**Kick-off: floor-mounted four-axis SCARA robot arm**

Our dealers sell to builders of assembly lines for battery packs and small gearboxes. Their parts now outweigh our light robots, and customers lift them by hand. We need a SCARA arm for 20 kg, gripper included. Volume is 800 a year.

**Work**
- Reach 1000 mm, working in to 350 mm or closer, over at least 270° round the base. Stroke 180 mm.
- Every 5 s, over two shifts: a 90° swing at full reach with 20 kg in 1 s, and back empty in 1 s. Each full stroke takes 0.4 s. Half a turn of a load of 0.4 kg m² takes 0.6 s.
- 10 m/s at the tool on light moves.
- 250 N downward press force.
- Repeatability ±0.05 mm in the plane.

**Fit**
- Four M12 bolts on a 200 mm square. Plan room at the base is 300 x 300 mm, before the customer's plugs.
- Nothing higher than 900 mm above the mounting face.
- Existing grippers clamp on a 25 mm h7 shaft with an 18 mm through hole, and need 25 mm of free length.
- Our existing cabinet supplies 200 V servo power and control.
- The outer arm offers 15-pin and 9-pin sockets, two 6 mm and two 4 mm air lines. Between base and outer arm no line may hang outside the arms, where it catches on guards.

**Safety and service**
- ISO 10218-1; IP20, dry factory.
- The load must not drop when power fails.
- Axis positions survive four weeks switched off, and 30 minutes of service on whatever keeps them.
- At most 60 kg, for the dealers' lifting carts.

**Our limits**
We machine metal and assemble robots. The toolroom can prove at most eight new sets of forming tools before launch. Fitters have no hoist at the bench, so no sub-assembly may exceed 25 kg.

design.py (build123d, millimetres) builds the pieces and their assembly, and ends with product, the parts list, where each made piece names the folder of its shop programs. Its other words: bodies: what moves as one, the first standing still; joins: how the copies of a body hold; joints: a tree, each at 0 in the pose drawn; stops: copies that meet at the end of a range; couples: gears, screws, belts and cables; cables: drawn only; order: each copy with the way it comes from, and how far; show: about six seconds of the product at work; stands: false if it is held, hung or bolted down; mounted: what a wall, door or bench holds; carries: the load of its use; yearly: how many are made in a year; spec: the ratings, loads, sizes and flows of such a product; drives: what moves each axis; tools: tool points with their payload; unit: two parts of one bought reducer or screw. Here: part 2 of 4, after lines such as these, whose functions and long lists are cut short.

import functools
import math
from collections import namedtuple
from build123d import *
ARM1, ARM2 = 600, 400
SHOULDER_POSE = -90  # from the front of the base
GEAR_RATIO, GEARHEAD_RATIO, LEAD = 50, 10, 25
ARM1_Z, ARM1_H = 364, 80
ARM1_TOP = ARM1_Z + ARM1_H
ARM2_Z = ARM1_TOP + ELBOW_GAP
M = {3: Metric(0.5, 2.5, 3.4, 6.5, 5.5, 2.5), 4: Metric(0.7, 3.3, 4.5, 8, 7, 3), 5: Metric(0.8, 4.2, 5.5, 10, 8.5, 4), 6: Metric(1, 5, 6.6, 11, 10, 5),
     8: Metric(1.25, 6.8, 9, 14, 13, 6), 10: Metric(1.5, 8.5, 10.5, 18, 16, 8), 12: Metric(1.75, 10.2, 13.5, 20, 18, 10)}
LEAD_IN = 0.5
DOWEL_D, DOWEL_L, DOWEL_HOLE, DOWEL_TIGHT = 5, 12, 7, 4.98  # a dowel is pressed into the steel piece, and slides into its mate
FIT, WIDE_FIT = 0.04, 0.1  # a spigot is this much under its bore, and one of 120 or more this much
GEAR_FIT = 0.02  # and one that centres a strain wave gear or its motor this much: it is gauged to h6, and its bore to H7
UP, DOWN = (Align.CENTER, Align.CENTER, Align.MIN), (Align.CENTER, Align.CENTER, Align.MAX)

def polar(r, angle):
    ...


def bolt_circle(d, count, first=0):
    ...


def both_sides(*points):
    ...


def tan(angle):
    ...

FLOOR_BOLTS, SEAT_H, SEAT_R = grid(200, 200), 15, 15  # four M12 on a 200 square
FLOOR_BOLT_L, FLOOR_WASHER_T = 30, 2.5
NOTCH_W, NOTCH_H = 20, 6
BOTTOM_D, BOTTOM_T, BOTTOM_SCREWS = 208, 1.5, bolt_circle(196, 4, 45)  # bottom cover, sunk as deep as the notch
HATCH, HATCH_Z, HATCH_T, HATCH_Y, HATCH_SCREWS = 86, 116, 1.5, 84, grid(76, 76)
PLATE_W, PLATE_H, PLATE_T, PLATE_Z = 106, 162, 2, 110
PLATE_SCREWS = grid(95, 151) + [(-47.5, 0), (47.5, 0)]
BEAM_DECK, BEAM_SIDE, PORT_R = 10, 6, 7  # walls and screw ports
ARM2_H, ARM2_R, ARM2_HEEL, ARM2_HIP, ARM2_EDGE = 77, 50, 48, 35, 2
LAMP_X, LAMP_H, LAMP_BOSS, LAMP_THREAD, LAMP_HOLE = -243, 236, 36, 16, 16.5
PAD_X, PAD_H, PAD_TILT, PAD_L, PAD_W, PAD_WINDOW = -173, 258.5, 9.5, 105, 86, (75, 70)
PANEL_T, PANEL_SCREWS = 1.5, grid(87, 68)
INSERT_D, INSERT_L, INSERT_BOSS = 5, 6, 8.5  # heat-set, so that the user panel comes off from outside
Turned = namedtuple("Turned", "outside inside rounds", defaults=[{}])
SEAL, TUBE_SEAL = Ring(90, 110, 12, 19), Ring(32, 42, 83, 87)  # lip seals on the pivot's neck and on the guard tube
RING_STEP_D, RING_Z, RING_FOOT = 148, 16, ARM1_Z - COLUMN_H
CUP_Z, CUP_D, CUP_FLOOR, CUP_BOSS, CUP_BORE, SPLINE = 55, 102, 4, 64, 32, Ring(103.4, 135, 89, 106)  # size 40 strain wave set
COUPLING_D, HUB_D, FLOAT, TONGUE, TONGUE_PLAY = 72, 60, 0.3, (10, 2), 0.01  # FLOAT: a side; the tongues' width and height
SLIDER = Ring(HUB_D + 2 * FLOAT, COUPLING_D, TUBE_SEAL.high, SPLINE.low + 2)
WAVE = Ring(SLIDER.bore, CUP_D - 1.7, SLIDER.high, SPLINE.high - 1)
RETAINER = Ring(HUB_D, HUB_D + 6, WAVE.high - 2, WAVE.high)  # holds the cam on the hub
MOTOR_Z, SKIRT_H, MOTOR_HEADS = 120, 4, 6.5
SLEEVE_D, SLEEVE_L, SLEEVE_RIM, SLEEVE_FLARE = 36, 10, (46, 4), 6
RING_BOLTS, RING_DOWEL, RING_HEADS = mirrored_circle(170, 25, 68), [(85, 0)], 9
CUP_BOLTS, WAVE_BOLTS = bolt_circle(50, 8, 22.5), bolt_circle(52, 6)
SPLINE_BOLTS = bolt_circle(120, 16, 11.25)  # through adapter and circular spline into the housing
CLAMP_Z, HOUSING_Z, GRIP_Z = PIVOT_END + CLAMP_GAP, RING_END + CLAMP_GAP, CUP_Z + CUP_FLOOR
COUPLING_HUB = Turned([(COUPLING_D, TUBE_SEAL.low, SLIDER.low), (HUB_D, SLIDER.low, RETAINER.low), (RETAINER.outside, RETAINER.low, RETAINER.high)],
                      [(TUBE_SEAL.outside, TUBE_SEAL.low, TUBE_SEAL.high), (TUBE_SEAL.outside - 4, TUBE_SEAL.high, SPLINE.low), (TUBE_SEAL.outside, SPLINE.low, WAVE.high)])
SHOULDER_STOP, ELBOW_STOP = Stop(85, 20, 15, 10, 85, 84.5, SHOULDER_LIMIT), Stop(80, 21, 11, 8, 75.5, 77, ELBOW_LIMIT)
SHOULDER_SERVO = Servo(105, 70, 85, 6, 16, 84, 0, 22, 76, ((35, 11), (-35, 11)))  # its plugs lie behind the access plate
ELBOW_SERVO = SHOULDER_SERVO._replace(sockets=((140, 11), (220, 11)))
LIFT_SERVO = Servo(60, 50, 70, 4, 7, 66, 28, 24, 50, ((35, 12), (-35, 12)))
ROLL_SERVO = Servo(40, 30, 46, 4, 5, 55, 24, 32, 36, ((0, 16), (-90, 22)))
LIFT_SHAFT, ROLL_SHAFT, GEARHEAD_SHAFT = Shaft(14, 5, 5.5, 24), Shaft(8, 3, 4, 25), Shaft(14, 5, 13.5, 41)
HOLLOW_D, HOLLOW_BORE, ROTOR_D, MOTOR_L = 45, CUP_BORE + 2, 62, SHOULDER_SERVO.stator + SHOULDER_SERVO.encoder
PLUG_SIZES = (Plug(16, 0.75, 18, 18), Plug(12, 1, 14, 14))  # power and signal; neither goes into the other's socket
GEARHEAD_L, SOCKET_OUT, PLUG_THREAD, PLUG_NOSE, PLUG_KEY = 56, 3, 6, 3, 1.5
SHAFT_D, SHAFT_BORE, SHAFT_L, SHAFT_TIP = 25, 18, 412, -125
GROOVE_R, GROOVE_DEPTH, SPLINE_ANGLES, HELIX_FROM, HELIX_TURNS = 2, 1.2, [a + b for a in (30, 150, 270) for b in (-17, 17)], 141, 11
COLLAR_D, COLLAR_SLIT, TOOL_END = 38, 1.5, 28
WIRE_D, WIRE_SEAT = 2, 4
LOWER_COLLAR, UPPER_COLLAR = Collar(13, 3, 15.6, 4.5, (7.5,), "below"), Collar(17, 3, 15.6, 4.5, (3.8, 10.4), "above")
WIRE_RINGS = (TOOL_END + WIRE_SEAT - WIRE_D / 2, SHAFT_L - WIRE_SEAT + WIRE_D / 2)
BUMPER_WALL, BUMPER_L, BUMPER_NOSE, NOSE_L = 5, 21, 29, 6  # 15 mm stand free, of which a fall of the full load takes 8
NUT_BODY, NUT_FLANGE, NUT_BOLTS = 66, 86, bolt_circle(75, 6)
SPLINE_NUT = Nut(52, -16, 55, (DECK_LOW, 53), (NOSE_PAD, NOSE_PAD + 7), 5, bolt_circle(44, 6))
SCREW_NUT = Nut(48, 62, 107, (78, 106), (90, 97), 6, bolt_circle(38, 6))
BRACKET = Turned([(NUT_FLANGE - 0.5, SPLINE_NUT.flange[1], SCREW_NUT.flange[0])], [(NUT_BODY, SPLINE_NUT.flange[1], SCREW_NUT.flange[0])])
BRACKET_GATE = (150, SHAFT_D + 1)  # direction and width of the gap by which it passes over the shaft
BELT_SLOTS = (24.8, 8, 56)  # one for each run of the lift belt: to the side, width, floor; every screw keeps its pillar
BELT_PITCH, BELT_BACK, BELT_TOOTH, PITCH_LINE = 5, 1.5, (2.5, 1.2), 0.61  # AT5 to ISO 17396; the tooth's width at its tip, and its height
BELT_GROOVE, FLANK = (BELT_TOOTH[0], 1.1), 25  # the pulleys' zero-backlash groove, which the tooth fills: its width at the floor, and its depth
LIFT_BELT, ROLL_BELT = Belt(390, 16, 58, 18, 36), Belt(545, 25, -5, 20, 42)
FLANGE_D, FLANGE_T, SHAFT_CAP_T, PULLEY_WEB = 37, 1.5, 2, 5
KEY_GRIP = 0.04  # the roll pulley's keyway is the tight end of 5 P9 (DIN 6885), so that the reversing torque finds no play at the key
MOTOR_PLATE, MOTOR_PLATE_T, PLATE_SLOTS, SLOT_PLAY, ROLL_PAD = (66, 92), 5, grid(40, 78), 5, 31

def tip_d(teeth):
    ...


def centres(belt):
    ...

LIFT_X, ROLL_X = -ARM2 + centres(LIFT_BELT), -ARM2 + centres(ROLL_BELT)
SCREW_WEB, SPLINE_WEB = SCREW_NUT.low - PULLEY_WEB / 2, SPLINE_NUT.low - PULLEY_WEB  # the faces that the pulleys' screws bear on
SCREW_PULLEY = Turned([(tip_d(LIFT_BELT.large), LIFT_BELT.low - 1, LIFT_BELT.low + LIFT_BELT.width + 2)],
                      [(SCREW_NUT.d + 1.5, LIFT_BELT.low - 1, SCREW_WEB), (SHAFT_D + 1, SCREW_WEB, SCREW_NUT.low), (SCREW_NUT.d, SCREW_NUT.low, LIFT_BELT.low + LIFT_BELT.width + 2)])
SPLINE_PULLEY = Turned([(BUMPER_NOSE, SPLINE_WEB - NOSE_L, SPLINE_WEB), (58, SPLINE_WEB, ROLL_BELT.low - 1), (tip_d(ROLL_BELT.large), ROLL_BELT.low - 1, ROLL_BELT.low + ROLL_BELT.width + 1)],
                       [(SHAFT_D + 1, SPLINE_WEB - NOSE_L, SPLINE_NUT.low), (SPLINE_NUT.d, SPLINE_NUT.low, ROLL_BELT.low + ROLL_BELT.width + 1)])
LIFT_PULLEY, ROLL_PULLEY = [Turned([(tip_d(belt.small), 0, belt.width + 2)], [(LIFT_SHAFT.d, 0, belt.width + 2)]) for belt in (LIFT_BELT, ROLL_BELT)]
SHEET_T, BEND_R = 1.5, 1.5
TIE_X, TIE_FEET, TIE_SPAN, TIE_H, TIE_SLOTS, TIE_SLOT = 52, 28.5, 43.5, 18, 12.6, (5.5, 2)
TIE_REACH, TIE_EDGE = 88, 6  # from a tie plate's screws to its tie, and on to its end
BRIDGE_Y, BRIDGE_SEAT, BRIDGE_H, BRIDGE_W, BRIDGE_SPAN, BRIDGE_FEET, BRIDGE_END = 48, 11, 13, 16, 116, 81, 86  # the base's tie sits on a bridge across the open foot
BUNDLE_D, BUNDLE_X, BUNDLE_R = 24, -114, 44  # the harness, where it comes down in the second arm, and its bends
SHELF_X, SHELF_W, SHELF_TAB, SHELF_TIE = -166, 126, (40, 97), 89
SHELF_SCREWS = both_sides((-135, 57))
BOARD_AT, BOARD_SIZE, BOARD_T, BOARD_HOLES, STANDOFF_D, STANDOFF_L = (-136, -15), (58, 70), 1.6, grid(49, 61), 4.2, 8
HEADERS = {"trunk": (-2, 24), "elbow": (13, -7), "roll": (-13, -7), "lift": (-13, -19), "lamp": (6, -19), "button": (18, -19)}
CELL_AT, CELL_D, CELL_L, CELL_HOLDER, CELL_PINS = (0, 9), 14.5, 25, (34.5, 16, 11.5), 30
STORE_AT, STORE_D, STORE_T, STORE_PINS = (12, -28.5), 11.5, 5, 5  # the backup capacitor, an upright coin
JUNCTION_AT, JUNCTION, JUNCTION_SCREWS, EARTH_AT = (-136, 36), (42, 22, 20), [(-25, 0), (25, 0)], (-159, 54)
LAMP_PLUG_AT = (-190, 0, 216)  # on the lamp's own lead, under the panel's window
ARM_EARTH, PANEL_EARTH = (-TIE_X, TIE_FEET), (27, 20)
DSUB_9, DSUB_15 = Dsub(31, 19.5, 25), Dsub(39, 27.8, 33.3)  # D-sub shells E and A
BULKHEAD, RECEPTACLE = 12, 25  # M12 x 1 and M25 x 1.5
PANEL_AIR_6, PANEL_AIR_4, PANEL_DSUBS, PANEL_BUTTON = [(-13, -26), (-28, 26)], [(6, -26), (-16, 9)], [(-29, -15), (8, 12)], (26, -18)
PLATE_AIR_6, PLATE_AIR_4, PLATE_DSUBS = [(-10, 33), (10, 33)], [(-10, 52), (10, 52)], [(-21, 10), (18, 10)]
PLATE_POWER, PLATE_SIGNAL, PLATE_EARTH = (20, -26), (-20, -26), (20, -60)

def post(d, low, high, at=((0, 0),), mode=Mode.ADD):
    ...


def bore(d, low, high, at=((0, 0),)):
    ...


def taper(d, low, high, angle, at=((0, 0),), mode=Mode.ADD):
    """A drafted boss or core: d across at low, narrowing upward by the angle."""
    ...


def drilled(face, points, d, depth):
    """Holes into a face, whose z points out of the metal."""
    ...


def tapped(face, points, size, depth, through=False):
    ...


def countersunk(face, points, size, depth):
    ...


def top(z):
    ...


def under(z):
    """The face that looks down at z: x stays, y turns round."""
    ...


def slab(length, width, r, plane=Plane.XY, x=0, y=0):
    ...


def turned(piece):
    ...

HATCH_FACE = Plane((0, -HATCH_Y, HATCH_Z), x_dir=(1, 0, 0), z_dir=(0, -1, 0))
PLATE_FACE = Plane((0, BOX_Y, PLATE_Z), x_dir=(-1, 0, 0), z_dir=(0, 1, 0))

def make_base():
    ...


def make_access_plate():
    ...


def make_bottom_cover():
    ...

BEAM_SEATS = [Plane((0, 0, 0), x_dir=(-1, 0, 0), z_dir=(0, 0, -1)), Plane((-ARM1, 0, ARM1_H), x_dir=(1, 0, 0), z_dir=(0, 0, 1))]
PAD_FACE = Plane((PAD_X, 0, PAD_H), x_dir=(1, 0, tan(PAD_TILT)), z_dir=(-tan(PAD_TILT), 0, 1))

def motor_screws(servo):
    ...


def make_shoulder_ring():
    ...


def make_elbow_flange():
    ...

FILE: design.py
# ======== Lift and roll
def make_nut_bracket():
    (angle, gate), (y, width, floor) = BRACKET_GATE, BELT_SLOTS
    _, low, high = BRACKET.outside[0]
    outward = (Align.MIN, Align.CENTER, Align.MIN)
    with BuildPart() as bracket:
        turned(BRACKET)
        with Locations(Location((0, 0, low), (0, 0, angle))):
            Box(NUT_FLANGE, gate, high - low, align=outward, mode=Mode.SUBTRACT)
        with Locations((0, y, floor), (0, -y, floor)):
            Box(NUT_FLANGE, width, high - floor, align=outward, mode=Mode.SUBTRACT)
        bore(M[5].clear, low, high, NUT_BOLTS)
    return bracket.part


def belt_grooves(teeth, z):
    width, depth = BELT_GROOVE
    with BuildSketch(top(z)) as grooves:
        with PolarLocations(tip_d(teeth) / 2 - depth / 2, teeth):
            Trapezoid(width + 2 * depth * tan(FLANK), depth, 90 - FLANK, rotation=90)
    return grooves.sketch


def toothed(piece, teeth):
    _, low, high = max(piece.outside)
    turned(piece)
    extrude(belt_grooves(teeth, low), high - low, mode=Mode.SUBTRACT)


def key_top(shaft):
    return shaft.d / 2 + 0.4 * shaft.key


def keyway(shaft, low, high, play=0):
    with Locations((0, 0, low)):
        Box(key_top(shaft) + 0.3, shaft.key + play, high - low, align=(Align.MIN, Align.CENTER, Align.MIN), mode=Mode.SUBTRACT)


def motor_pulley(piece, belt, grip=0):
    with BuildPart() as pulley:
        toothed(piece, belt.small)
        keyway(LIFT_SHAFT, 0, belt.width + 2, -grip)
    return pulley.part


def make_lift_pulley():
    return motor_pulley(LIFT_PULLEY, LIFT_BELT)


def make_roll_pulley():
    return motor_pulley(ROLL_PULLEY, ROLL_BELT, KEY_GRIP)


def make_screw_pulley():
    with BuildPart() as pulley:
        toothed(SCREW_PULLEY, LIFT_BELT.large)
        bore(M[SCREW_NUT.size].clear, SCREW_WEB, SCREW_NUT.low, SCREW_NUT.screws)
    return pulley.part


def make_spline_pulley():
    with BuildPart() as pulley:
        toothed(SPLINE_PULLEY, ROLL_BELT.large)
        countersunk(under(SPLINE_WEB), SPLINE_NUT.screws, SPLINE_NUT.size, PULLEY_WEB)
    return pulley.part


def make_belt_flange():
    with BuildPart() as flange:
        post(FLANGE_D, 0, FLANGE_T)
        bore(LIFT_SHAFT.d + 0.2, 0, FLANGE_T)
        keyway(LIFT_SHAFT, 0, FLANGE_T, 0.3)
    return flange.part


def make_shaft_cap():
    with BuildPart() as cap:
        post(FLANGE_D, 0, SHAFT_CAP_T)
        bore(M[5].clear, 0, SHAFT_CAP_T)
    return cap.part


def make_motor_plate():
    with BuildPart() as plate:
        with BuildSketch():
            RectangleRounded(*MOTOR_PLATE, 4)
            Circle(LIFT_SERVO.pilot / 2 + 0.15, mode=Mode.SUBTRACT)
            with Locations(*PLATE_SLOTS):
                SlotCenterToCenter(SLOT_PLAY, M[5].clear, mode=Mode.SUBTRACT)
        extrude(amount=MOTOR_PLATE_T)
        tapped(top(MOTOR_PLATE_T), motor_screws(LIFT_SERVO), 4, MOTOR_PLATE_T, through=True)
    return plate.part


def collar_blank(collar):
    recess, high = SHAFT_D + WIRE_D + 0.2, collar.height
    inside = [(recess, 0, WIRE_SEAT), (SHAFT_D, WIRE_SEAT, high)] if collar.ring == "below" else [(SHAFT_D, 0, high - WIRE_SEAT), (recess, high - WIRE_SEAT, high)]
    return Turned([(COLLAR_D, 0, high)], inside, {(SHAFT_D, inside[0][2]): 0})


def collar_seat(collar):
    """The face under the clamp screws' heads, and their places on it."""
    return Plane((-collar.radius, -collar.seat, 0), x_dir=(1, 0, 0), z_dir=(0, -1, 0)), [(0, z) for z in collar.screws]


def stop_collar(collar):
    seat, screws = collar_seat(collar)
    with BuildPart() as ring:
        turned(collar_blank(collar))
        Box(COLLAR_D, COLLAR_SLIT, collar.height, align=(Align.MAX, Align.CENTER, Align.MIN), mode=Mode.SUBTRACT)
        drilled(seat.offset(COLLAR_D), screws, M[collar.size].head + 0.3, COLLAR_D)
        drilled(seat, screws, collar.size + 0.3, collar.seat)
        tapped(seat, screws, collar.size, COLLAR_D, through=True)
    return ring.part


def make_lower_collar():
    return stop_collar(LOWER_COLLAR)


def make_upper_collar():
    return stop_collar(UPPER_COLLAR)


def make_bumper():
    with BuildPart() as bumper:
        post(COLLAR_D, 0, BUMPER_L)
        bore(COLLAR_D - 2 * BUMPER_WALL, 0, BUMPER_L)
    return bumper.part


# ======== Sheet metal and the relay board
def dsub_screws(shell):
    return [(-shell.screws / 2, 0), (shell.screws / 2, 0)]


def dsub_places(points, turn):
    return [(shell, Location((x, y, 0), (0, 0, turn))) for shell, (x, y) in zip((DSUB_9, DSUB_15), points)]


def panel(outline, thickness, screws, holes, dsubs):
    with BuildPart() as plate:
        extrude(outline, thickness)
        bore(M[4].clear, 0, thickness, screws)
        for d, points in holes:
            bore(d, 0, thickness, points)
        for shell, place in dsubs:
            with BuildSketch(Plane(place)) as opening:
                RectangleRounded(shell.shell, 11, 2)
                SlotCenterToCenter(shell.screws, 3.2)
            extrude(opening.sketch, thickness, mode=Mode.SUBTRACT)
    return plate.part


def make_user_panel():
    holes = [(BULKHEAD + 0.3, PANEL_AIR_6 + PANEL_AIR_4 + [PANEL_BUTTON]), (4, [PANEL_EARTH])]
    return panel(slab(PAD_L - 3, PAD_W - 2, 6), PANEL_T, PANEL_SCREWS, holes, dsub_places(PANEL_DSUBS, 90))


def make_connector_plate():
    holes = [(BULKHEAD + 0.3, PLATE_AIR_6 + PLATE_AIR_4), (RECEPTACLE + 0.3, [PLATE_POWER, PLATE_SIGNAL]), (M[4].clear, [PLATE_EARTH])]
    return panel(slab(PLATE_W, PLATE_H, 4), PLATE_T, PLATE_SCREWS, holes, dsub_places(PLATE_DSUBS, 0))


def bent_strip(*corners):
    """The section of a sheet whose middle runs through the corners."""
    with BuildSketch() as section:
        with BuildLine():
            FilletPolyline(*corners, radius=BEND_R + SHEET_T / 2)
        trace(line_width=SHEET_T)
    return section.sketch


def tie_slots(face):
    with Locations(face), Locations(*both_sides((0, TIE_SLOTS))):
        Box(*TIE_SLOT, SHEET_T, align=DOWN, mode=Mode.SUBTRACT)


TIE_END = TIE_FEET + TIE_EDGE


def hat(end, span, height, x):
    """The section at x of a strip with two feet that stand on z = 0."""
    leg, foot, deck = (span - SHEET_T) / 2, SHEET_T / 2, height - SHEET_T / 2
    return Plane.YZ.offset(x) * bent_strip((-end, foot), (-leg, foot), (-leg, deck), (leg, deck), (leg, foot), (end, foot))


def make_tie_plate():
    """It is screwed down at one end, and holds the harness at the other, well away from the joint."""
    with BuildPart() as plate:
        extrude(hat(TIE_END, TIE_SPAN, TIE_H, -TIE_EDGE), TIE_REACH + 2 * TIE_EDGE, dir=(1, 0, 0))
        bore(M[4].clear, 0, SHEET_T, both_sides((0, TIE_FEET)))
        tie_slots(Plane((TIE_REACH, 0, TIE_H)))
    return plate.part


def make_tie_bridge():
    """It is screwed up into the foot, so that its tie is closed from below before the bottom cover goes on."""
    with BuildPart() as bridge:
        extrude(hat(BRIDGE_END, BRIDGE_SPAN, BRIDGE_H + SHEET_T, -BRIDGE_W / 2), BRIDGE_W, dir=(1, 0, 0))
        bore(M[4].clear, 0, SHEET_T, both_sides((0, BRIDGE_FEET)))
        tie_slots(top(BRIDGE_H + SHEET_T))
    return bridge.part


TAB_X = BUNDLE_X + BUNDLE_D / 2 + SHEET_T
SHELF_END = TAB_X - SHEET_T - BEND_R - 2
TAB_FACE = Plane((TAB_X - SHEET_T, 0, SHELF_TIE), x_dir=(0, 0, 1), z_dir=(-1, 0, 0))
STANDOFFS = [(x + BOARD_AT[0], y + BOARD_AT[1]) for x, y in BOARD_HOLES]
JUNCTION_HOLES = [(x + JUNCTION_AT[0], y + JUNCTION_AT[1]) for x, y in JUNCTION_SCREWS]


def make_board_shelf():
    """Carries the relay board and the power junction; the harness is tied to its tab."""
    width, height = SHELF_TAB
    with BuildPart() as shelf:
        extrude(slab(SHELF_END - SHELF_X, SHELF_W, 3, x=(SHELF_END + SHELF_X) / 2), SHEET_T)
        extrude(Plane.XZ * bent_strip((SHELF_END - 1, SHEET_T / 2), (TAB_X - SHEET_T / 2, SHEET_T / 2), (TAB_X - SHEET_T / 2, height)), width / 2, both=True)
        bore(M[4].clear, 0, SHEET_T, SHELF_SCREWS + [EARTH_AT])
        bore(STANDOFF_D, 0, SHEET_T, STANDOFFS + JUNCTION_HOLES)
        tie_slots(TAB_FACE)
    return shelf.part


def make_relay_board():
    with BuildPart() as board:
        extrude(slab(*BOARD_SIZE, 2), BOARD_T)
        bore(3.2, 0, BOARD_T, BOARD_HOLES)
    return board.part


# ======== Bought units, to their outside sizes
def hexagon(across, low, high, mode=Mode.ADD):
    with BuildSketch(top(low)) as outline:
        RegularPolygon(across / 2, 6, major_radius=False)
    extrude(outline.sketch, high - low, mode=mode)


def stepped(rows, mode=Mode.ADD):
    for d, low, high in rows:
        post(d, low, high, mode=mode)


def race(ring):
    return (ring.bore + ring.outside) / 2, (ring.low + ring.high) / 2, (ring.high - ring.low) / 4


def make_inner_ring(ring):
    middle, z, half = race(ring)
    with BuildPart() as inner:
        turned(Turned([(middle - 3, ring.low, ring.high)], [(ring.bore, ring.low, ring.high)]))
        turned(Turned([(middle + 6, z - half, z + half)], [(middle - 5, z - half, z + half)]))
    return inner.part


def make_outer_ring(ring):
    middle, z, half = race(ring)
    with BuildPart() as outer:
        turned(Turned([(ring.outside, ring.low, ring.high)], [(middle + 1, ring.low, ring.high)]))
        bore(middle + 6.06, z - half - 0.03, z + half + 0.03)
    return outer.part


def make_lip_seal(ring):
    """Its back lies at z = 0, and its open side faces the grease."""
    shaft, seat, high = ring.bore / 2, ring.outside / 2 + 0.15, ring.high - ring.low
    wall = high / 4
    with BuildPart() as seal:
        with BuildSketch(Plane.XZ):
            Polygon((shaft + wall / 2, 0), (seat, 0), (seat, high - 0.5), (seat - 0.5, high), (seat - wall, high), (seat - wall, wall), (shaft + 1.5 * wall, wall),
                    (shaft + 1.3 * wall, high - wall / 2), (shaft + wall / 2, high - wall / 2), (shaft - 0.15, high - 1.2 * wall), (shaft + wall / 2, 1.5 * wall), align=None)
        revolve(axis=Axis.Z)
    return seal.part


def make_circular_spline():
    with BuildPart() as spline:
        turned(Turned([(SPLINE.outside - GEAR_FIT, SPLINE.low, SPLINE.high)], [(SPLINE.bore, SPLINE.low, SPLINE.high)]))
        bore(M[6].clear, SPLINE.low, SPLINE.high, SPLINE_BOLTS)
    return spline.part


def make_flexspline():
    with BuildPart() as cup:
        stepped([(CUP_BOSS, CUP_Z, GRIP_Z), (CUP_D, GRIP_Z - 1, WAVE.high), (CUP_D + 1, SPLINE.low + 1, WAVE.high)])
        stepped([(CUP_D - 1.6, GRIP_Z, SPLINE.high), (CUP_BORE, CUP_Z, GRIP_Z)], Mode.SUBTRACT)
        bore(M[10].clear + 0.5, CUP_Z, GRIP_Z, CUP_BOLTS)
    return cup.part

def tongue_slot(z, angle):
    """Both halves of the slot for a tongue of the Oldham coupling, from z up."""
    width, height = TONGUE
    with BuildSketch(top(z)) as outline:
        Circle(COUPLING_D / 2 + FLOAT)
        Circle(HUB_D / 2, mode=Mode.SUBTRACT)
        Rectangle(2 * COUPLING_D, width + TONGUE_PLAY, rotation=angle, mode=Mode.INTERSECT)
    extrude(outline.sketch, height, mode=Mode.SUBTRACT)


def make_wave_generator():
    """The cam with its flexible bearing, which also vents the cup."""
    with BuildPart() as cam:
        turned(Turned([(WAVE.outside, WAVE.low, WAVE.high)], [(WAVE.bore, WAVE.low, RETAINER.low), (RETAINER.outside + 2 * FLOAT, RETAINER.low, WAVE.high)]))
        with BuildSketch(top(WAVE.low), under(WAVE.high)):
            Circle(CUP_D / 2 - 4)
            Circle(CUP_D / 2 - 11, mode=Mode.SUBTRACT)
        extrude(amount=2, mode=Mode.SUBTRACT)
        tongue_slot(WAVE.low, 90)
    return cam.part


def make_coupling_slider():
    """A ring, cut away on both sides of each tongue."""
    width, height = TONGUE
    with BuildPart() as slider:
        post(SLIDER.outside, SLIDER.low - height, SLIDER.high + height)
        bore(SLIDER.bore, SLIDER.low - height, SLIDER.high + height)
        for z, angle in ((SLIDER.low - height, 0), (SLIDER.high, 90)):
            with BuildSketch(top(z)):
                Circle(COUPLING_D)
                Rectangle(2 * COUPLING_D + 2, width, rotation=angle, mode=Mode.SUBTRACT)
            extrude(amount=height, mode=Mode.SUBTRACT)
    return slider.part


def make_coupling_hub():
    with BuildPart() as hub:
        turned(COUPLING_HUB)
        tongue_slot(SLIDER.low - TONGUE[1], 0)
        bore(M[4].clear, TUBE_SEAL.low, WAVE.high, WAVE_BOLTS)
    return hub.part


ROTOR_FACE = WAVE.high - MOTOR_Z


def hollow_rows(play=0):
    """Journals and magnets of a joint's motor; the rear journal carries the encoder's ring."""
    servo = SHOULDER_SERVO
    return [(HOLLOW_D + play, -5, MOTOR_L - SLEEVE_L - 2 + play), (ROTOR_D + play, servo.flange - play, servo.stator - 14 + play)]


def make_hollow_stator():
    servo = SHOULDER_SERVO
    with BuildPart() as stator:
        post(servo.frame, 0, servo.stator)
        chamfer(stator.edges().group_by(Axis.Z)[-1], 2)
        post(servo.pilot - GEAR_FIT, -3, 0)
        stepped(hollow_rows(0.06), Mode.SUBTRACT)
        drilled(under(0), motor_screws(servo), servo.screw, servo.flange - 2)
    return stator.part


def make_hollow_rotor():
    with BuildPart() as rotor:
        turned(Turned([(TUBE_SEAL.outside - GEAR_FIT, ROTOR_FACE - 4, ROTOR_FACE), (ROTOR_D, ROTOR_FACE, -5)], [(0, ROTOR_FACE - 4, -5)]))
        stepped(hollow_rows())
        bore(HOLLOW_BORE, ROTOR_FACE - 4, MOTOR_L)
        drilled(under(ROTOR_FACE), WAVE_BOLTS, 4, 9)
    return rotor.part


def motor_section(servo, z):
    """Square, with its corners cut back to pass the screws and the key."""
    with BuildSketch(top(z)) as section:
        Rectangle(servo.frame, servo.frame)
        Rectangle(*[servo.circle - M[servo.screw].head - 1] * 2, rotation=45, mode=Mode.INTERSECT)
        fillet(section.vertices(), 3)
    return section.sketch


def motor_flange(servo):
    extrude(slab(servo.frame, servo.frame, servo.frame / 12), servo.flange)
    post(servo.pilot - FIT, -3, 0)
    bore(M[servo.screw].clear, 0, servo.flange, motor_screws(servo))


def rotor_rows(servo, shaft, play=0):
    """Shoulder and front journal, magnets, rear journal with the encoder's hub."""
    end = servo.stator + servo.brake + servo.encoder / 2
    return [(shaft.d + 4 + play, -shaft.shoulder, 14), (servo.frame * 0.55 + play, 14 - play, servo.stator - 12 + play), (shaft.d * 0.75 + play, servo.stator - 12, end + play)]


def keyed_end(shaft, tapped_end=True):
    turned(Turned([(shaft.d - 0.02, -shaft.length, -shaft.shoulder + 1)], [(0, -shaft.length, -shaft.shoulder + 1)]))
    with Locations((0, 0, -shaft.length + 1)):
        Box(key_top(shaft), shaft.key - 0.02, shaft.length - shaft.shoulder - 1.2, align=(Align.MIN, Align.CENTER, Align.MIN))
    if tapped_end:
        drilled(under(-shaft.length), [(0, 0)], 5, 12)


def make_stator(servo, shaft):
    with BuildPart() as stator:
        motor_flange(servo)
        extrude(motor_section(servo, servo.flange), servo.stator - servo.flange)
        stepped(rotor_rows(servo, shaft, 0.06), Mode.SUBTRACT)
    return stator.part


def make_rotor(servo, shaft):
    with BuildPart() as rotor:
        stepped(rotor_rows(servo, shaft))
        keyed_end(shaft, shaft is not ROLL_SHAFT)
    return rotor.part


def make_brake(servo, shaft):
    with BuildPart() as brake:
        extrude(motor_section(servo, servo.stator), servo.brake)
        chamfer(brake.edges().group_by(Axis.Z)[0], 0.6)
        stepped(rotor_rows(servo, shaft, 0.06), Mode.SUBTRACT)
    return brake.part


def sockets(servo):
    """The faces of the power and the signal socket."""
    return [Plane((*polar(servo.cap / 2 + SOCKET_OUT, angle), servo.stator + servo.brake + z), x_dir=(0, 0, 1), z_dir=(*polar(1, angle), 0)) for angle, z in servo.sockets]


def insert_d(plug):
    return plug.thread - 5


def plug_key(plug, play, mode):
    with Locations((insert_d(plug) / 2, 0, -PLUG_THREAD)):
        Box(2 * PLUG_KEY + play, PLUG_KEY + play, PLUG_NOSE + 1, align=DOWN, mode=mode)


def socket_room(plug):
    with BuildPart() as room:
        post(insert_d(plug) + 0.2, -PLUG_THREAD - PLUG_NOSE - 1, -PLUG_THREAD)
        plug_key(plug, 0, Mode.SUBTRACT)
        post(plug.thread, -PLUG_THREAD - 1, 0)
    return room.part


def make_encoder(servo, room):
    low = servo.stator + servo.brake
    with BuildPart() as encoder:
        post(servo.cap, low, low + servo.encoder)
        fillet(encoder.edges().group_by(Axis.Z)[-1], 2)
        for face, plug in zip(sockets(servo), PLUG_SIZES):
            with Locations(face):
                Box(plug.barrel + 2, plug.barrel + 2, 8, align=DOWN)
            add(face * socket_room(plug), mode=Mode.SUBTRACT)
        stepped(room, Mode.SUBTRACT)
    return encoder.part


def make_hollow_encoder(servo):
    return make_encoder(servo, hollow_rows(0.06) + [(SLEEVE_D, servo.stator, MOTOR_L)])


def make_motor_plug(size):
    """A keyed insert in a screw ring."""
    with BuildPart() as plug:
        post(insert_d(size), -PLUG_THREAD - PLUG_NOSE, -PLUG_THREAD)
        plug_key(size, 0.2, Mode.SUBTRACT)
        stepped([(size.thread, -PLUG_THREAD, 0), (size.barrel, 0, size.length / 2)])
        taper(size.barrel - 3, size.length / 2, size.length, 15)
    return plug.part


def carrier_rows(play=0):
    return [(GEARHEAD_SHAFT.d + 4 + play, -GEARHEAD_SHAFT.shoulder, 10), (44 + play, 10 - play, 24 + play)]


def sun_rows(play=0):
    return [(8 + play, 14 - play, 26), (20 + play, 26 - play, GEARHEAD_L - ROLL_SHAFT.shoulder - 3), (16 + play, GEARHEAD_L - ROLL_SHAFT.shoulder - 3 + play, GEARHEAD_L - ROLL_SHAFT.shoulder)]


def make_gearhead():
    with BuildPart() as case:
        motor_flange(LIFT_SERVO)
        post(58, LIFT_SERVO.flange, GEARHEAD_L)
        chamfer(case.edges().group_by(Axis.Z)[-1], 1)
        stepped(carrier_rows(0.06) + sun_rows(0.06) + [(20.06, 26, GEARHEAD_L - ROLL_SHAFT.shoulder - 2.94), (ROLL_SERVO.pilot, GEARHEAD_L - ROLL_SHAFT.shoulder, GEARHEAD_L)], Mode.SUBTRACT)
        drilled(top(GEARHEAD_L), motor_screws(ROLL_SERVO), 4, 10)
    return case.part


def make_planet_carrier():
    with BuildPart() as carrier:
        stepped(carrier_rows())
        keyed_end(GEARHEAD_SHAFT)
        stepped(sun_rows(0.06), Mode.SUBTRACT)
    return carrier.part


def make_sun_gear():
    low = GEARHEAD_L - ROLL_SHAFT.length - 1
    with BuildPart() as sun:
        stepped(sun_rows())
        bore(ROLL_SHAFT.d, low, GEARHEAD_L)
        keyway(ROLL_SHAFT, low, GEARHEAD_L)
    return sun.part


GROOVE_AT = SHAFT_D / 2 + GROOVE_R - GROOVE_DEPTH


def make_shaft():
    """Screw and spline grooves cross on it; the tool end is 25 h7, with a flat."""
    with BuildPart() as turn:
        with BuildLine() as path:
            Helix(LEAD, LEAD, GROOVE_AT)
        with BuildSketch(Plane.XZ):
            with Locations((GROOVE_AT, 0)):
                Circle(GROOVE_R)
        sweep(path=path.line, is_frenet=True)
    with BuildPart() as shaft:
        turned(Turned([(SHAFT_D, 0, SHAFT_L)], [(SHAFT_BORE, 0, SHAFT_L)]))
        with Locations(*[(0, 0, z) for z in WIRE_RINGS]):
            Torus(SHAFT_D / 2, WIRE_D / 2 + 0.02, mode=Mode.SUBTRACT)
        for k in range(HELIX_TURNS):
            add(Pos(0, 0, HELIX_FROM + k * LEAD) * turn.part, mode=Mode.SUBTRACT)
        bore(2 * GROOVE_R, 0, SHAFT_L, [polar(GROOVE_AT + 0.4, a) for a in SPLINE_ANGLES])
        with Locations((-SHAFT_D / 2, 0, 10)):
            Box(2, SHAFT_D, 9, align=UP, mode=Mode.SUBTRACT)
    return shaft.part


def nut_rows(nut, play=0):
    return [(nut.d - FIT + play, nut.low, nut.high), (nut.d + 6 + play, nut.body[0] + 5 - play, nut.body[1] - 5 + play)]


def make_nut(nut):
    with BuildPart() as inner:
        post(nut.d - FIT, nut.low, nut.high)
        chamfer(inner.edges().filter_by(GeomType.CIRCLE), LEAD_IN)
        stepped(nut_rows(nut)[1:])
        if nut is SCREW_NUT:
            post(BUMPER_NOSE, nut.high, nut.high + NOSE_L)  # wiper
        bore(SHAFT_D + 0.05, nut.low, nut.high + NOSE_L)
        if nut is SPLINE_NUT:
            post(2 * GROOVE_R - 0.05, nut.low + 5, nut.high - 5, [polar(GROOVE_AT + 0.4, a) for a in SPLINE_ANGLES])  # ball rows
        drilled(under(nut.low), nut.screws, nut.size, 10)
    return inner.part


def make_nut_housing(nut):
    with BuildPart() as outer:
        post(NUT_BODY - FIT, *nut.body)
        chamfer(outer.edges().filter_by(GeomType.CIRCLE), LEAD_IN)
        post(NUT_FLANGE, *nut.flange)
        stepped(nut_rows(nut, 0.06), Mode.SUBTRACT)
        bore(M[5].clear, *nut.flange, NUT_BOLTS)
    return outer.part


def make_belt(belt):
    large, small, span = tip_d(belt.large) / 2, tip_d(belt.small) / 2, centres(belt)
    lean, (tip, high) = math.degrees(math.asin((large - small) / span)), BELT_TOOTH
    with BuildPart() as band:
        with BuildSketch(top(belt.low)):
            for out, mode in ((BELT_BACK, Mode.ADD), (0, Mode.SUBTRACT)):
                (a, b), (c, d) = polar(large + out, 90 - lean), polar(small + out, 90 - lean)
                with BuildLine():
                    ThreePointArc((a, b), (-large - out, 0), (a, -b))
                    Line((a, -b), (span + c, -d))
                    ThreePointArc((span + c, -d), (span + small + out, 0), (span + c, d))
                    Line((span + c, d), (a, b))
                make_face(mode=mode)
            for side in (1, -1):
                with Locations(Rot(0, 0, -side * lean)), Locations(*[(x, side * (large - high / 2 + 0.1)) for x in range(15, int(span) - 11, BELT_PITCH)]):
                    Trapezoid(tip + 2 * (high + 0.2) * tan(FLANK), high + 0.2, 90 - FLANK, rotation=90 + 90 * side)
        extrude(amount=belt.width)
    return band.part


FITTING_BACK = 16


def make_air_fitting(tube):
    with BuildPart() as fitting:
        stepped([(BULKHEAD, -10, 0), (tube + 4, -FITTING_BACK, -10)])
        hexagon(14, 0, 3)
        taper(tube + 5.5, 3, 15, 2)
        stepped([(tube + 2, 15, 16.5), (tube + 4.5, 16.5, 18)])  # release ring
        with Locations(top(15)), PolarLocations(tube / 2 + 2.5, 8):
            Box(2, 1.2, 2, align=DOWN, mode=Mode.SUBTRACT)  # notches round the body's rim
        bore(tube, -FITTING_BACK, 18)
    return fitting.part


def make_lock_nut(thread, across, height):
    with BuildPart() as nut:
        hexagon(across, 0, height)
        bore(thread, 0, height)
    return nut.part


DSUB_FLANGE, DSUB_HOOD, DSUB_BACK = 1, 10, 17


def make_dsub(shell):
    with BuildPart() as socket:
        extrude(slab(shell.length, 12.5, 1), DSUB_FLANGE)
        extrude(slab(shell.shell - 0.6, 10.4, 2), -DSUB_HOOD)
        Box(shell.shell * 0.65, 5, DSUB_BACK, align=DOWN)  # the cable's plug, which passes through the guard tubes
        with Locations((0, 2.5, -DSUB_HOOD)):
            Box(3, 3, 5, align=DOWN)  # its latch
        with BuildSketch(top(DSUB_FLANGE)) as face:
            Trapezoid(shell.shell - 2, 8.3, 80)
            fillet(face.vertices(), 2.4)
        extrude(amount=4.5)
        bore(3.1, 0, DSUB_FLANGE, dsub_screws(shell))
        count = 5 if shell is DSUB_9 else 8
        bore(1.1, 2, 6, [(2.77 * (k - (n - 1) / 2), y) for n, y in ((count, -1.42), (count - 1, 1.42)) for k in range(n)])
    return socket.part


LOCK_H, LOCK_THREAD = 4.5, 6


def make_screw_lock():
    """Holds a D-sub socket to its panel, and takes the jack screw of the user's plug."""
    with BuildPart() as lock:
        hexagon(4.7, 0, LOCK_H)
        shank(3, LOCK_THREAD)
        bore(M[3].core, 1, LOCK_H)
    return lock.part


RECEPTACLE_BACK = 18


def make_receptacle(outer, inner):
    """Two rings of pins round a middle one."""
    with BuildPart() as socket:
        stepped([(RECEPTACLE, -11, 0), (20, -RECEPTACLE_BACK, -11), (32, 0, 3), (26, 3, 17)])
        bore(22, 6, 17)
        post(1.5, 6, 14, bolt_circle(15.5, outer) + bolt_circle(8.5, inner) + [(0, 0)])
        with Locations((0, 10.7, 6)):
            Box(2.5, 2, 10, align=UP)  # key
    return socket.part


def make_button():
    with BuildPart() as button:
        stepped([(BULKHEAD, -10, 0), (14, 0, 1.5), (9, 1.5, 3)])
        Box(7.4, 5, FITTING_BACK, align=DOWN)  # the lead's plug
    return button.part


LAMP_BEZEL, LAMP_BACK, LENS_THREAD = 13, 16, 18


def make_lamp():
    with BuildPart() as lamp:
        stepped([(LAMP_THREAD, -10, 0), (12, -LAMP_BACK, -10), (23, 0, 5.5), (26, 5.5, LAMP_BEZEL)])
        chamfer(lamp.edges().group_by(Axis.Z)[-1], 0.6)
        bore(LENS_THREAD, LAMP_BEZEL - 5, LAMP_BEZEL)
    return lamp.part


def make_lamp_lens():
    with BuildPart() as lens:
        taper(21.5, LAMP_BEZEL, LAMP_BEZEL + 10.5, 8)
        fillet(lens.edges().group_by(Axis.Z)[-1], 6.5)
        with Locations(top(LAMP_BEZEL)), PolarLocations(11.1, 24):
            Cylinder(0.9, 6, align=UP, mode=Mode.SUBTRACT)  # leaves the ribs that it is unscrewed by
        post(LENS_THREAD, LAMP_BEZEL - 4, LAMP_BEZEL)
    return lens.part


LEAD_PLUG_L, LEAD_D = 22, 3


def make_lead_plug():
    """Both halves of a keyed in-line plug, latched together."""
    with BuildPart() as plug:
        Box(8, 6, LEAD_PLUG_L / 2 + 2, align=UP)
        Box(6.4, 4.6, LEAD_PLUG_L, align=UP)
        with Locations((0, 3, LEAD_PLUG_L / 2)):
            Box(3, 3, 9)  # latch
        bore(LEAD_D, 0, LEAD_PLUG_L)
    return plug.part


HEADER_H = 11


def make_header(length, width=5.8):
    """A keyed board header with its lead's plug in it."""
    with BuildPart() as header:
        Box(length, width, 7, align=UP)
        Box(length - 1.8, width - 1.6, HEADER_H, align=UP)
        with Locations((0, width / 2 - 0.8, 7)):
            Box(3, 1.6, 3, align=UP)  # latch
    return header.part


CELL_Z = CELL_HOLDER[2] - 2.5  # the holder's sides reach over the cell's middle


def make_cell():
    with BuildPart() as cell:
        with Locations((0, 0, CELL_Z)):
            Cylinder(CELL_D / 2, CELL_L, rotation=(0, 90, 0))
    return cell.part


def make_cell_holder():
    length, width, height = CELL_HOLDER
    with BuildPart() as holder:
        Box(length, width, height, align=UP)
        add(make_cell(), mode=Mode.SUBTRACT)
        with Locations((-CELL_L / 2, 0, CELL_Z - 4), (CELL_L / 2, 0, CELL_Z - 4)):
            Box(6, width, height, align=UP, mode=Mode.SUBTRACT)  # frees the sides
        with Locations((-CELL_L / 2 - 1.5, 0), (CELL_L / 2 + 1.5, 0)):
            Box(3, 6, height, align=UP)  # contacts
    return holder.part


def make_backup_capacitor():
    with BuildPart() as capacitor:
        with Locations((0, 0, STORE_D / 2 + 1)):
            Cylinder(STORE_D / 2, STORE_T, rotation=(90, 0, 0))
        Box(STORE_PINS + 1, STORE_T, 2.5, align=UP)  # its solder tags
    return capacitor.part


JUNCTION_WAYS = {"trunk": (-3, 2), "elbow": (15, -3), "lift": (-15, 5), "roll": (-15, -5), "earth": (9, 7), "panel": (16, 6)}


def make_junction():
    length, width, height = JUNCTION
    with BuildPart() as block:
        extrude(slab(length + 16, 10, 3), 3)
        extrude(slab(length, width, 1.5), height - 8)
        with GridLocations(13.5, 0, 3, 1):
            Box(12.5, width - 3, height, align=UP)  # latching plugs
        bore(M[3].clear, 0, 3, JUNCTION_SCREWS)
    return block.part


LUG_T, LUG_L = 0.8, 12


def make_earth_lug(size):
    with BuildPart() as lug:
        post(2 * size, 0, LUG_T)
        Box(LUG_L, 3.5, LUG_T, align=(Align.MIN, Align.CENTER, Align.MIN))
        with Locations((LUG_L - 3, 0, 0)):
            Box(6, 3.5, 3.5, align=UP)
        bore(size + 0.3, 0, LUG_T)
    return lug.part


def make_cable_tie():
    """Round the harness and through both slots; z = 0 is the face that the harness lies on."""
    r = BUNDLE_D / 2
    with BuildPart() as tie:
        with BuildSketch(Plane.YZ):
            for out, mode in ((1.2, Mode.ADD), (0, Mode.SUBTRACT)):
                with BuildLine():
                    Polyline((r + out, r), (r + out, -SHEET_T - out), (-r - out, -SHEET_T - out), (-r - out, r))
                    ThreePointArc((-r - out, r), (0, 2 * r + out), (r + out, r))
                make_face(mode=mode)
            with Locations((r + 3, r - 4)):
                Rectangle(4, 6)
        extrude(amount=2.4, both=True)
    return tie.part


# ======== Standard parts
def shank(size, length, high=0):
    edge = min(0.12 * size, 0.6)
    taper(size - 2 * edge, -length, edge - length, -45)
    post(size, edge - length, high)


@functools.cache
def make_cap_screw(size, length):
    with BuildPart() as screw:
        post(M[size].head, 0, size)
        chamfer(screw.edges().group_by(Axis.Z)[-1], size / 10)
        shank(size, length)
        hexagon(M[size].key, 0.45 * size, size, Mode.SUBTRACT)
    return screw.part


def domed_head(d, rim, crown, height):
    with BuildSketch(Plane.XZ) as section:
        with BuildLine():
            Polyline((crown / 2, height), (0, height), (0, 0), (d / 2, 0), (d / 2, rim))
            SagittaArc((crown / 2, height), (d / 2, rim), height / 9)
        make_face()
    revolve(section.sketch, Axis.Z)


@functools.cache
def make_button_screw(size, length):
    with BuildPart() as screw:
        domed_head(1.9 * size, 0.08 * size, 0.8 * size, 0.55 * size)
        shank(size, length)
        hexagon(0.62 * size, 0.2 * size, size, Mode.SUBTRACT)
    return screw.part


@functools.cache
def make_pan_screw(size, length):
    d, height = {3: (5.6, 2.4), 4: (8, 3.1)}[size]
    with BuildPart() as screw:
        domed_head(d, 0.45 * height, 0.6 * d, height)
        shank(size, length)
        with Locations(top(height)), PolarLocations(0, 2, angular_range=180):
            Box(0.5 * d, 0.12 * d, 0.55 * height, align=DOWN, mode=Mode.SUBTRACT)
    return screw.part


def make_flat_screw(size, length):
    with BuildPart() as screw:
        taper(size, -0.62 * size, 0, -45)
        shank(size, length, -0.62 * size)
        hexagon(0.6 * size, -0.44 * size, 0, Mode.SUBTRACT)
    return screw.part


def make_washer(inside, outside, height):
    with BuildPart() as washer:
        post(outside, 0, height)
        bore(inside, 0, height)
    return washer.part


def make_dowel(d, length):
    with BuildPart() as pin:
        post(d, 0, length)
        chamfer(pin.edges().filter_by(GeomType.CIRCLE), d / 10)
    return pin.part


def make_clinch_nut(size, hole, outside, height):
    with BuildPart() as nut:
        stepped([(hole, -0.9, 0), (outside, 0, height)])
        bore(size, -0.9, height)
    return nut.part


def make_wire_ring():
    with BuildPart() as ring:
        Torus(SHAFT_D / 2, WIRE_D / 2, major_angle=345)
    return ring.part


def make_insert():
    with BuildPart() as insert:
        post(INSERT_D, -INSERT_L, 0)
        bore(4, -INSERT_L, 0)
    return insert.part


def make_stud(size, length):
    with BuildPart() as stud:
        post(size, 0, length - 0.5)
        taper(size, length - 0.5, length, 45)
    return stud.part


def make_o_ring(size):
    with BuildPart() as ring:
        Torus((size.bore + size.cord) / 2, size.cord / 2)
    return ring.part


# ======== Where things stand
STAND = Pos(0, 0, FLOOR_BOLT_L - FLOOR_WASHER_T - SEAT_H)  # the top of the user's steel stand, in which the floor bolts reach down to z = 0
FIRST, SECOND = STAND * Pos(0, 0, ARM1_Z), STAND * Pos(-ARM1, 0, ARM2_Z)
NOSE = SECOND * Pos(-ARM2, 0)
ROTORS = [FIRST * Plane((0, 0, 0), x_dir=(0, -1, 0), z_dir=(0, 0, -1)).location, FIRST * Pos(-ARM1, 0, ARM1_H)]  # the motor side of shoulder and elbow
OUTPUTS = [FIRST * seat.location for seat in BEAM_SEATS]  # their side on the first arm
SHOULDER, ELBOW = ROTORS
DECKS = [out * under(-BEAM_DECK).location for out in OUTPUTS]
SHOULDER_MOTOR, ELBOW_MOTOR = [joint * Pos(0, 0, MOTOR_Z) for joint in ROTORS]
LIFT_MOTOR = SECOND * Pos(LIFT_X, 0, ARM2_H + MOTOR_PLATE_T)
GEARHEAD = SECOND * Pos(ROLL_X, 0, ROLL_PAD + MOTOR_PLATE_T)
ROLL_MOTOR = GEARHEAD * Pos(0, 0, GEARHEAD_L)
MOTORS = {"Shoulder": (SHOULDER_MOTOR, SHOULDER_SERVO), "Elbow": (ELBOW_MOTOR, ELBOW_SERVO), "Lift": (LIFT_MOTOR, LIFT_SERVO), "Roll": (ROLL_MOTOR, ROLL_SERVO)}
PLUGS = {name: [place * face.location for face in sockets(servo)] for name, (place, servo) in MOTORS.items()}
BELT_DRIVES = [(SECOND * Pos(x, 0, belt.low - 1), belt) for x, belt in ((LIFT_X, LIFT_BELT), (ROLL_X, ROLL_BELT))]
SHAFT_ENDS = [place * under(0).location for place, _ in BELT_DRIVES]
STOPS = [out * Pos(stop.radius, 0) for out, stop in zip(OUTPUTS, (SHOULDER_STOP, ELBOW_STOP))]
TIE_PLATES, BRIDGE = [deck * Pos(TIE_X, 0) for deck in DECKS], STAND * Location((0, BRIDGE_Y, BRIDGE_SEAT - SHEET_T), (0, 0, 90))
SHAFT = NOSE * Pos(0, 0, SHAFT_TIP)
COLLARS = [SHAFT * Pos(0, 0, z) for z in (TOOL_END, SHAFT_L - UPPER_COLLAR.height)]
PLATE, PANEL = STAND * PLATE_FACE.offset(PLATE_T).location, SECOND * PAD_FACE.offset(PANEL_T).location  # outer faces
AIR_6 = [place * Pos(*p) for place, points in ((PLATE, PLATE_AIR_6), (PANEL, PANEL_AIR_6)) for p in points]
AIR_4 = [place * Pos(*p) for place, points in ((PLATE, PLATE_AIR_4), (PANEL, PANEL_AIR_4)) for p in points]
DSUBS = [(shell, place * spot) for place, points, turn in ((PLATE, PLATE_DSUBS, 0), (PANEL, PANEL_DSUBS, 90)) for shell, spot in dsub_places(points, turn)]
POWER, SIGNAL, BUTTON = PLATE * Pos(*PLATE_POWER), PLATE * Pos(*PLATE_SIGNAL), PANEL * Pos(*PANEL_BUTTON)
LAMP, SHELF = SECOND * Pos(LAMP_X, 0, LAMP_H), SECOND * Pos(0, 0, ARM2_H)
LAMP_PLUG = SECOND * Plane(LAMP_PLUG_AT, x_dir=(0, 1, 0), z_dir=(1, 0, 0)).location
BOARD = SHELF * Pos(*BOARD_AT, STANDOFF_L)
HEADER = {name: BOARD * Pos(*p, BOARD_T) for name, p in HEADERS.items()}
JUNCTION_BLOCK = SHELF * Pos(*JUNCTION_AT, SHEET_T)
LUGS = [PLATE * Pos(*PLATE_EARTH) * under(-PLATE_T).location * Rot(0, 0, 180), SHELF * Pos(*EARTH_AT, SHEET_T),
        OUTPUTS[0] * Pos(*ARM_EARTH) * under(-BEAM_DECK).location * Rot(0, 0, 29), PANEL * Pos(*PANEL_EARTH) * under(-PANEL_T).location * Rot(0, 0, 90)]


def on(places, face, points=((0, 0),)):
    """A place at each point of a face, in each of the frames."""
    return [place * face.location * Pos(*p) for place in (places if isinstance(places, list) else [places]) for p in points]


def copies(piece, places):
    return [place * piece for place in places]


# ======== Cables. A station is (body, point, direction).
def station(body, place, point, way):
    return [body, (place * Pos(*point)).position, ((place * Pos(*way)).position - place.position).normalized()]


def leaves(body, place, z):
    """Out of a plug or terminal, z along its axis."""
    return station(body, place, (0, 0, z), (0, 0, z))


def enters(body, place, z, x=0, y=0):
    return station(body, place, (x, y, z), (0, 0, -z))


def base_way(*stations):
    return [station("base", STAND, point, way) for point, way in stations]


def beam_way(*stations):
    return [station("first arm", FIRST, point, way) for point, way in stations]


def arm_way(*stations):
    return [station("second arm", SECOND, point, way) for point, way in stations]


def quarter(body, start, heading, layer, toward, r):
    """A bend of the whole harness, as (body, middle, heading, the way its layers are stacked)."""
    start, heading, layer, toward = map(Vector, (start, heading, layer, toward))
    hinge = Axis((0, 0, 0), heading.cross(toward))
    return [(body, start + toward * r - toward.rotate(hinge, a) * r, heading.rotate(hinge, a), layer.rotate(hinge, a)) for a in (0, 45, 90)]


# The harness runs down behind the connector plate, forward to its tie, up the shoulder's axis, along the first arm, up the elbow's axis and over to the board shelf.
# It is tied before and after each joint, and twists between: 152 degrees on 520 mm at the shoulder and 590 at the elbow, under 300 a metre.
# Its cables are robot cables for 360 degrees a metre, and its tubes are of polyurethane.
RISER_Y, RISER_R, FAN_L = 78, 26, 70
FLOOR_RUN, BEAM_RUN, ELBOW_MOUTH = BRIDGE_SEAT + BRIDGE_H + BUNDLE_D / 2, ARM1_Z + ARM1_H / 2, ARM1_TOP + MOTOR_Z + MOTOR_L + SLEEVE_RIM[1]
TO_SHOULDER = [*quarter("base", (0, RISER_Y, FLOOR_RUN + RISER_R), (0, 0, -1), (0, 1, 0), (0, -1, 0), RISER_R),
               *quarter("base", (0, BUNDLE_R, FLOOR_RUN), (0, -1, 0), (0, 0, -1), (0, 0, 1), BUNDLE_R)]
TO_SHELF = [*quarter("first arm", (0, 0, BEAM_RUN - BUNDLE_R), (0, 0, 1), (-1, 0, 0), (-1, 0, 0), BUNDLE_R),
            *quarter("first arm", (BUNDLE_R - ARM1, 0, BEAM_RUN), (-1, 0, 0), (0, 0, -1), (0, 0, 1), BUNDLE_R),
            *quarter("second arm", (-ARM1, 0, ELBOW_MOUTH), (0, 0, 1), (-1, 0, 0), (-1, 0, 0), BUNDLE_R),
            *quarter("second arm", (BUNDLE_X + BUNDLE_R - ARM1, 0, ELBOW_MOUTH + BUNDLE_R), (-1, 0, 0), (0, 0, -1), (0, 0, -1), BUNDLE_R),
            ("second arm", Vector(BUNDLE_X - ARM1, 0, ARM2_Z + ARM2_H + SHELF_TIE - TIE_EDGE / 2), Vector(0, 0, -1), Vector(1, 0, 0))]
# The lines lie in a ring round the first arm's earth lead, each at its angle.
LAY_R, POWER_TRUNK, SIGNAL_TRUNK, USER_15, USER_9, TUBES_6, TUBES_4 = 8, 0, 180, 53, 132, (-131, -53), (93, -93)


def harness(angle, port, back, r=LAY_R, fan=FAN_L):
    """From a port of the connector plate, through both joints, to the tie on the board shelf."""
    v, u = polar(r, angle)
    start = leaves("base", port, -back)[1] - STAND.position
    down = [[body, STAND.position + at, way] for body, at, way, _ in quarter("base", (-v, start.Y, start.Z), (0, -1, 0), (0, 0, 1), (0, 0, -1), start.Y - RISER_Y - u)]
    below, above = [[[body, STAND.position + at + stack * u + stack.cross(way) * v, way] for body, at, way, stack in run] for run in (TO_SHOULDER, TO_SHELF)]
    below = down + below[(below[0][1] - down[-1][1]).length < 1:]
    # It fans in from its port, over the first stations.
    run, aside, gathered = 0, Vector(start.X + v, 0), []
    for (_, before, _), (body, at, way) in zip(below[:1] + below, below):
        run += (at - before).length
        phase = math.pi * min(run / fan, 1)
        gathered.append([body, at + aside * (1 + math.cos(phase)) / 2, (way - aside * math.sin(phase) * math.pi / (2 * fan)).normalized()])
    low, rise = below[-1][1], Vector(0, 0, above[0][1].Z - below[-1][1].Z)
    turned_to = [low.rotate(Axis.Z, SHOULDER_POSE * k / 3) + rise * k / 3 for k in (1, 2)]
    twist = [[body, at, (rise + Vector(0, 0, math.radians(SHOULDER_POSE)).cross(at)).normalized()] for body, at in zip(("base", "first arm"), turned_to)]
    return [*gathered, *twist, *above]


def cable(d, finish, *stations):
    return {"d": d, "finish": finish, "through": [[body, [round(v, 2) for v in at], [round(v, 3) for v in way]] for body, at, way in stations]}


def looped(stations, x, y, low, high, end):
    """A service loop: on down to low, round in half a circle to x and y, up to high, and into the end."""
    body, start, _ = stations[-1]
    start, rise = Vector(start.X, start.Y, SECOND.position.Z + low), (SECOND * Pos(x, y, high)).position
    across = Vector(rise.X - start.X, rise.Y - start.Y) / 2
    down = Vector(0, 0, -across.length)
    turns = [(math.cos(math.radians(a)), math.sin(math.radians(a))) for a in range(0, 181, 45)]
    return [*stations, *[[body, start + across * (1 - c) + down * s, (across * s + down * c).normalized()] for c, s in turns], [body, rise, Vector(0, 0, 1)], end]


def to_junction(way):
    return enters("second arm", JUNCTION_BLOCK, JUNCTION[2], *JUNCTION_WAYS[way])


def to_board(header):
    return enters("second arm", HEADER[header], HEADER_H)


def from_motor(name, socket):
    return leaves("base" if name == "Shoulder" else "second arm", PLUGS[name][socket], PLUG_SIZES[socket].length)


def from_lug(body, place):
    return station(body, place, (LUG_L, 0, 1.8), (1, 0, 0))


def to_panel(place, back):
    return enters("second arm", place, -back)


BOND = harness(0, POWER * Pos(-6.5, 4), RECEPTACLE_BACK, 0)[:1 - len(TO_SHELF)]  # the first arm's earth lead goes with it through the shoulder
BLACK, GREY, BLUE, EARTH = "black rubber", "grey plastic", "blue plastic", "green plastic"
# Supply rails, all from the controller's cabinet, which is left out; its two-channel emergency stop cuts the four drives and the brake supply.
#   200 V three-phase, one servo amplifier a motor: shoulder 4.4 A (12.5 A peak), elbow 3.6 A (7.5), lift 2.8 A (8.5), roll 1.4 A (4.2), by the power receptacle (13 A a pin).
#     The shoulder's lead leaves there; the others run in the power trunk (0.5 mm2, ETFE) to the junction, and on by a lead each.
#   24 V, 0.6 A: one brake output each for lift and roll, in the power trunk and the two motor leads. 24 V, 20 mA: the motors-on lamp, by signal trunk and relay board.
#   5 V, 0.5 A: four encoders, a serial pair each to its amplifier. The shoulder's goes straight to the signal receptacle, the others by relay board and signal trunk.
#     The brake release button goes by the board to an input of the controller.
#   Protective earth: from the power receptacle to the connector plate and the first arm, and by trunk and junction to the second arm and the user panel.
#   User lines: 15 and 9 wires (30 V, 1 A), two 6 mm and two 4 mm air tubes (6 bar), from the connector plate to the user panel.
cables = [
    cable(8, BLACK, *harness(POWER_TRUNK, POWER * Pos(0, 4), RECEPTACLE_BACK), *arm_way(((-132, 32, 120), (-6, 6, -9))), to_junction("trunk")),
    cable(7, GREY, *harness(SIGNAL_TRUNK, SIGNAL * Pos(0, 4), RECEPTACLE_BACK), *arm_way(((-124, 1, 122), (-9, 3, -6))), to_board("trunk")),
    cable(6, GREY, *looped(harness(USER_15, DSUBS[1][1], DSUB_BACK), -150, 35, 128, 147, to_panel(DSUBS[3][1], DSUB_BACK))),
    cable(5, GREY, *looped(harness(USER_9, DSUBS[0][1], DSUB_BACK), -143, -3, 132, 143, to_panel(DSUBS[2][1], DSUB_BACK))),

    cable(6, BLUE, *looped(harness(TUBES_6[0], AIR_6[0], FITTING_BACK), -190, -22, 151, 159, to_panel(AIR_6[2], FITTING_BACK))),
    cable(6, BLUE, *looped(harness(TUBES_6[1], AIR_6[1], FITTING_BACK), -170, 32, 141, 149, to_panel(AIR_6[3], FITTING_BACK))),
    cable(4, BLACK, *looped(harness(TUBES_4[0], AIR_4[0], FITTING_BACK, fan=FAN_L / 2), -154, -32, 132, 140, to_panel(AIR_4[2], FITTING_BACK))),
    cable(4, BLACK, *looped(harness(TUBES_4[1], AIR_4[1], FITTING_BACK, fan=FAN_L / 2), -155, 5, 139, 157, to_panel(AIR_4[3], FITTING_BACK))),
    # The shoulder motor's leads hang slack, so that the connector plate can be drawn off.
    cable(6, BLACK, from_motor("Shoulder", 0), *base_way(((-51, -66, 121), (-2, 3, -9)), ((-51, -8, 70), (-8, 5, -9)), ((-45, 70, 61), (9, 6, 7))), enters("base", POWER, -RECEPTACLE_BACK, 0, -4)),
    cable(4, GREY, from_motor("Shoulder", 1), *base_way(((50, -65, 135), (1, -1, -9)), ((63, -3, 61), (-8, 9, 3)), ((40, 62, 77), (-1, 9, 0))), enters("base", SIGNAL, -RECEPTACLE_BACK, 0, -4)),
    cable(2.5, EARTH, *BOND, *beam_way(((11, 3, 7), (9, 3, 3)), ((26, 12, 11), (9, 7, 0))), station("first arm", LUGS[2], (LUG_L, 0, 1.8), (-1, 0, 0))),
    cable(2.5, EARTH, from_lug("base", LUGS[0]), *base_way(((2, 108, 57), (0, -9, 7)), ((-8, 95, 73), (-9, 1, 9))), enters("base", POWER, -RECEPTACLE_BACK, -6, -5)),
    cable(6, BLACK, from_motor("Elbow", 0), *arm_way(((-73, 47, 175), (-9, -1, -9)), ((-110, 36, 128), (-6, -2, -9))), to_junction("elbow")),
    cable(4, GREY, from_motor("Elbow", 1), *arm_way(((-64, -41, 178), (-9, 1, -9)), ((-109, -27, 127), (-7, 3, -9))), to_board("elbow")),
    cable(6, BLACK, from_motor("Lift", 0), *arm_way(((-203, 39, 174), (9, 2, -7)), ((-160, 41, 128), (5, 0, -9))), to_junction("lift")),
    cable(4, GREY, from_motor("Lift", 1), *arm_way(((-203, -38, 164), (9, -2, -9)), ((-181, -38, 142), (9, 1, -9))), to_board("lift")),
    cable(5, BLACK, from_motor("Roll", 0), *arm_way(((-149, 5, 169), (0, 3, -9)), ((-151, 25, 124), (0, 4, -9))), to_junction("roll")),
    cable(4, GREY, from_motor("Roll", 1), *arm_way(((-197, -50, 181), (7, -2, -9)), ((-166, -37, 139), (5, 4, -9))), to_board("roll")),
    cable(2, EARTH, from_lug("second arm", LUGS[1]), *arm_way(((-138, 57, 90), (2, 3, 9)), ((-131, 52, 105), (5, -9, 5))), to_junction("earth")),
    cable(2, EARTH, from_lug("second arm", LUGS[3]), *arm_way(((-137, -17, 242), (2, -3, -9)), ((-137, 44, 212), (-2, 9, -4)), ((-109, 52, 156), (1, 0, -9))), to_junction("panel")),
    cable(LEAD_D, BLACK, leaves("second arm", LAMP, -LAMP_BACK), *arm_way(((-233, 0, 209), (9, 0, -2))), *[station("second arm", LAMP_PLUG, (0, 0, z), (0, 0, 1)) for z in (0, LEAD_PLUG_L)],
          *arm_way(((-145, -3, 205), (9, -5, -8)), ((-116, -55, 164), (0, -1, -9))), to_board("lamp")),
    cable(LEAD_D, BLACK, leaves("second arm", BUTTON, -FITTING_BACK), *arm_way(((-134, -24, 220), (9, -7, -8)), ((-75, -47, 165), (-4, -1, -9)), ((-112, -45, 123), (-9, 4, -8))), to_board("button")),
]

if __name__ == "__main__":
    cap, button, pan = make_cap_screw, make_button_screw, make_pan_screw
    dowel, m4_nut, lock_nut = make_dowel(DOWEL_D, DOWEL_L), make_lock_nut(4, 7, 3.2), make_lock_nut(BULKHEAD, 14, 3)
    plates = [LIFT_MOTOR, GEARHEAD]
    locks = [spot for shell, place in DSUBS for spot in on(place, top(0), dsub_screws(shell))]
    assembly = Compound(children=[
        STAND * make_base(),  # Base-1
        *copies(make_washer(13, 24, FLOOR_WASHER_T), on(STAND, top(SEAT_H), FLOOR_BOLTS)),  # Floor washer
        *copies(cap(12, FLOOR_BOLT_L), on(STAND, top(SEAT_H + FLOOR_WASHER_T), FLOOR_BOLTS)),  # Floor bolt
        STAND * Pos(0, 0, NOTCH_H - BOTTOM_T) * make_bottom_cover(),  # Bottom cover-1
        *copies(button(4, 8), on(STAND, under(NOTCH_H - BOTTOM_T), BOTTOM_SCREWS)),  # Bottom cover screw
        STAND * HATCH_FACE.location * make_access_plate(),  # Access plate-1
        *copies(button(4, 8), on(STAND, HATCH_FACE.offset(HATCH_T), HATCH_SCREWS)),  # Access screw
        STAND * PLATE_FACE.location * make_connector_plate(),  # Connector plate-1
        *copies(button(4, 8), on(PLATE, top(0), PLATE_SCREWS)),  # Connector plate screw
        POWER * make_receptacle(12, 6),  # Power receptacle-1
        SIGNAL * make_receptacle(16, 9),  # Signal receptacle-1
        *copies(make_lock_nut(RECEPTACLE, 30, 5), on([POWER, SIGNAL], under(-PLATE_T))),  # Receptacle nut

        SHOULDER * make_shoulder_ring(),  # Shoulder ring-1
        *copies(cap(8, 25), on(SHOULDER, under(RING_Z + RING_HEADS), RING_BOLTS)),  # Ring screw
        ELBOW * make_elbow_flange(),  # Elbow flange-1
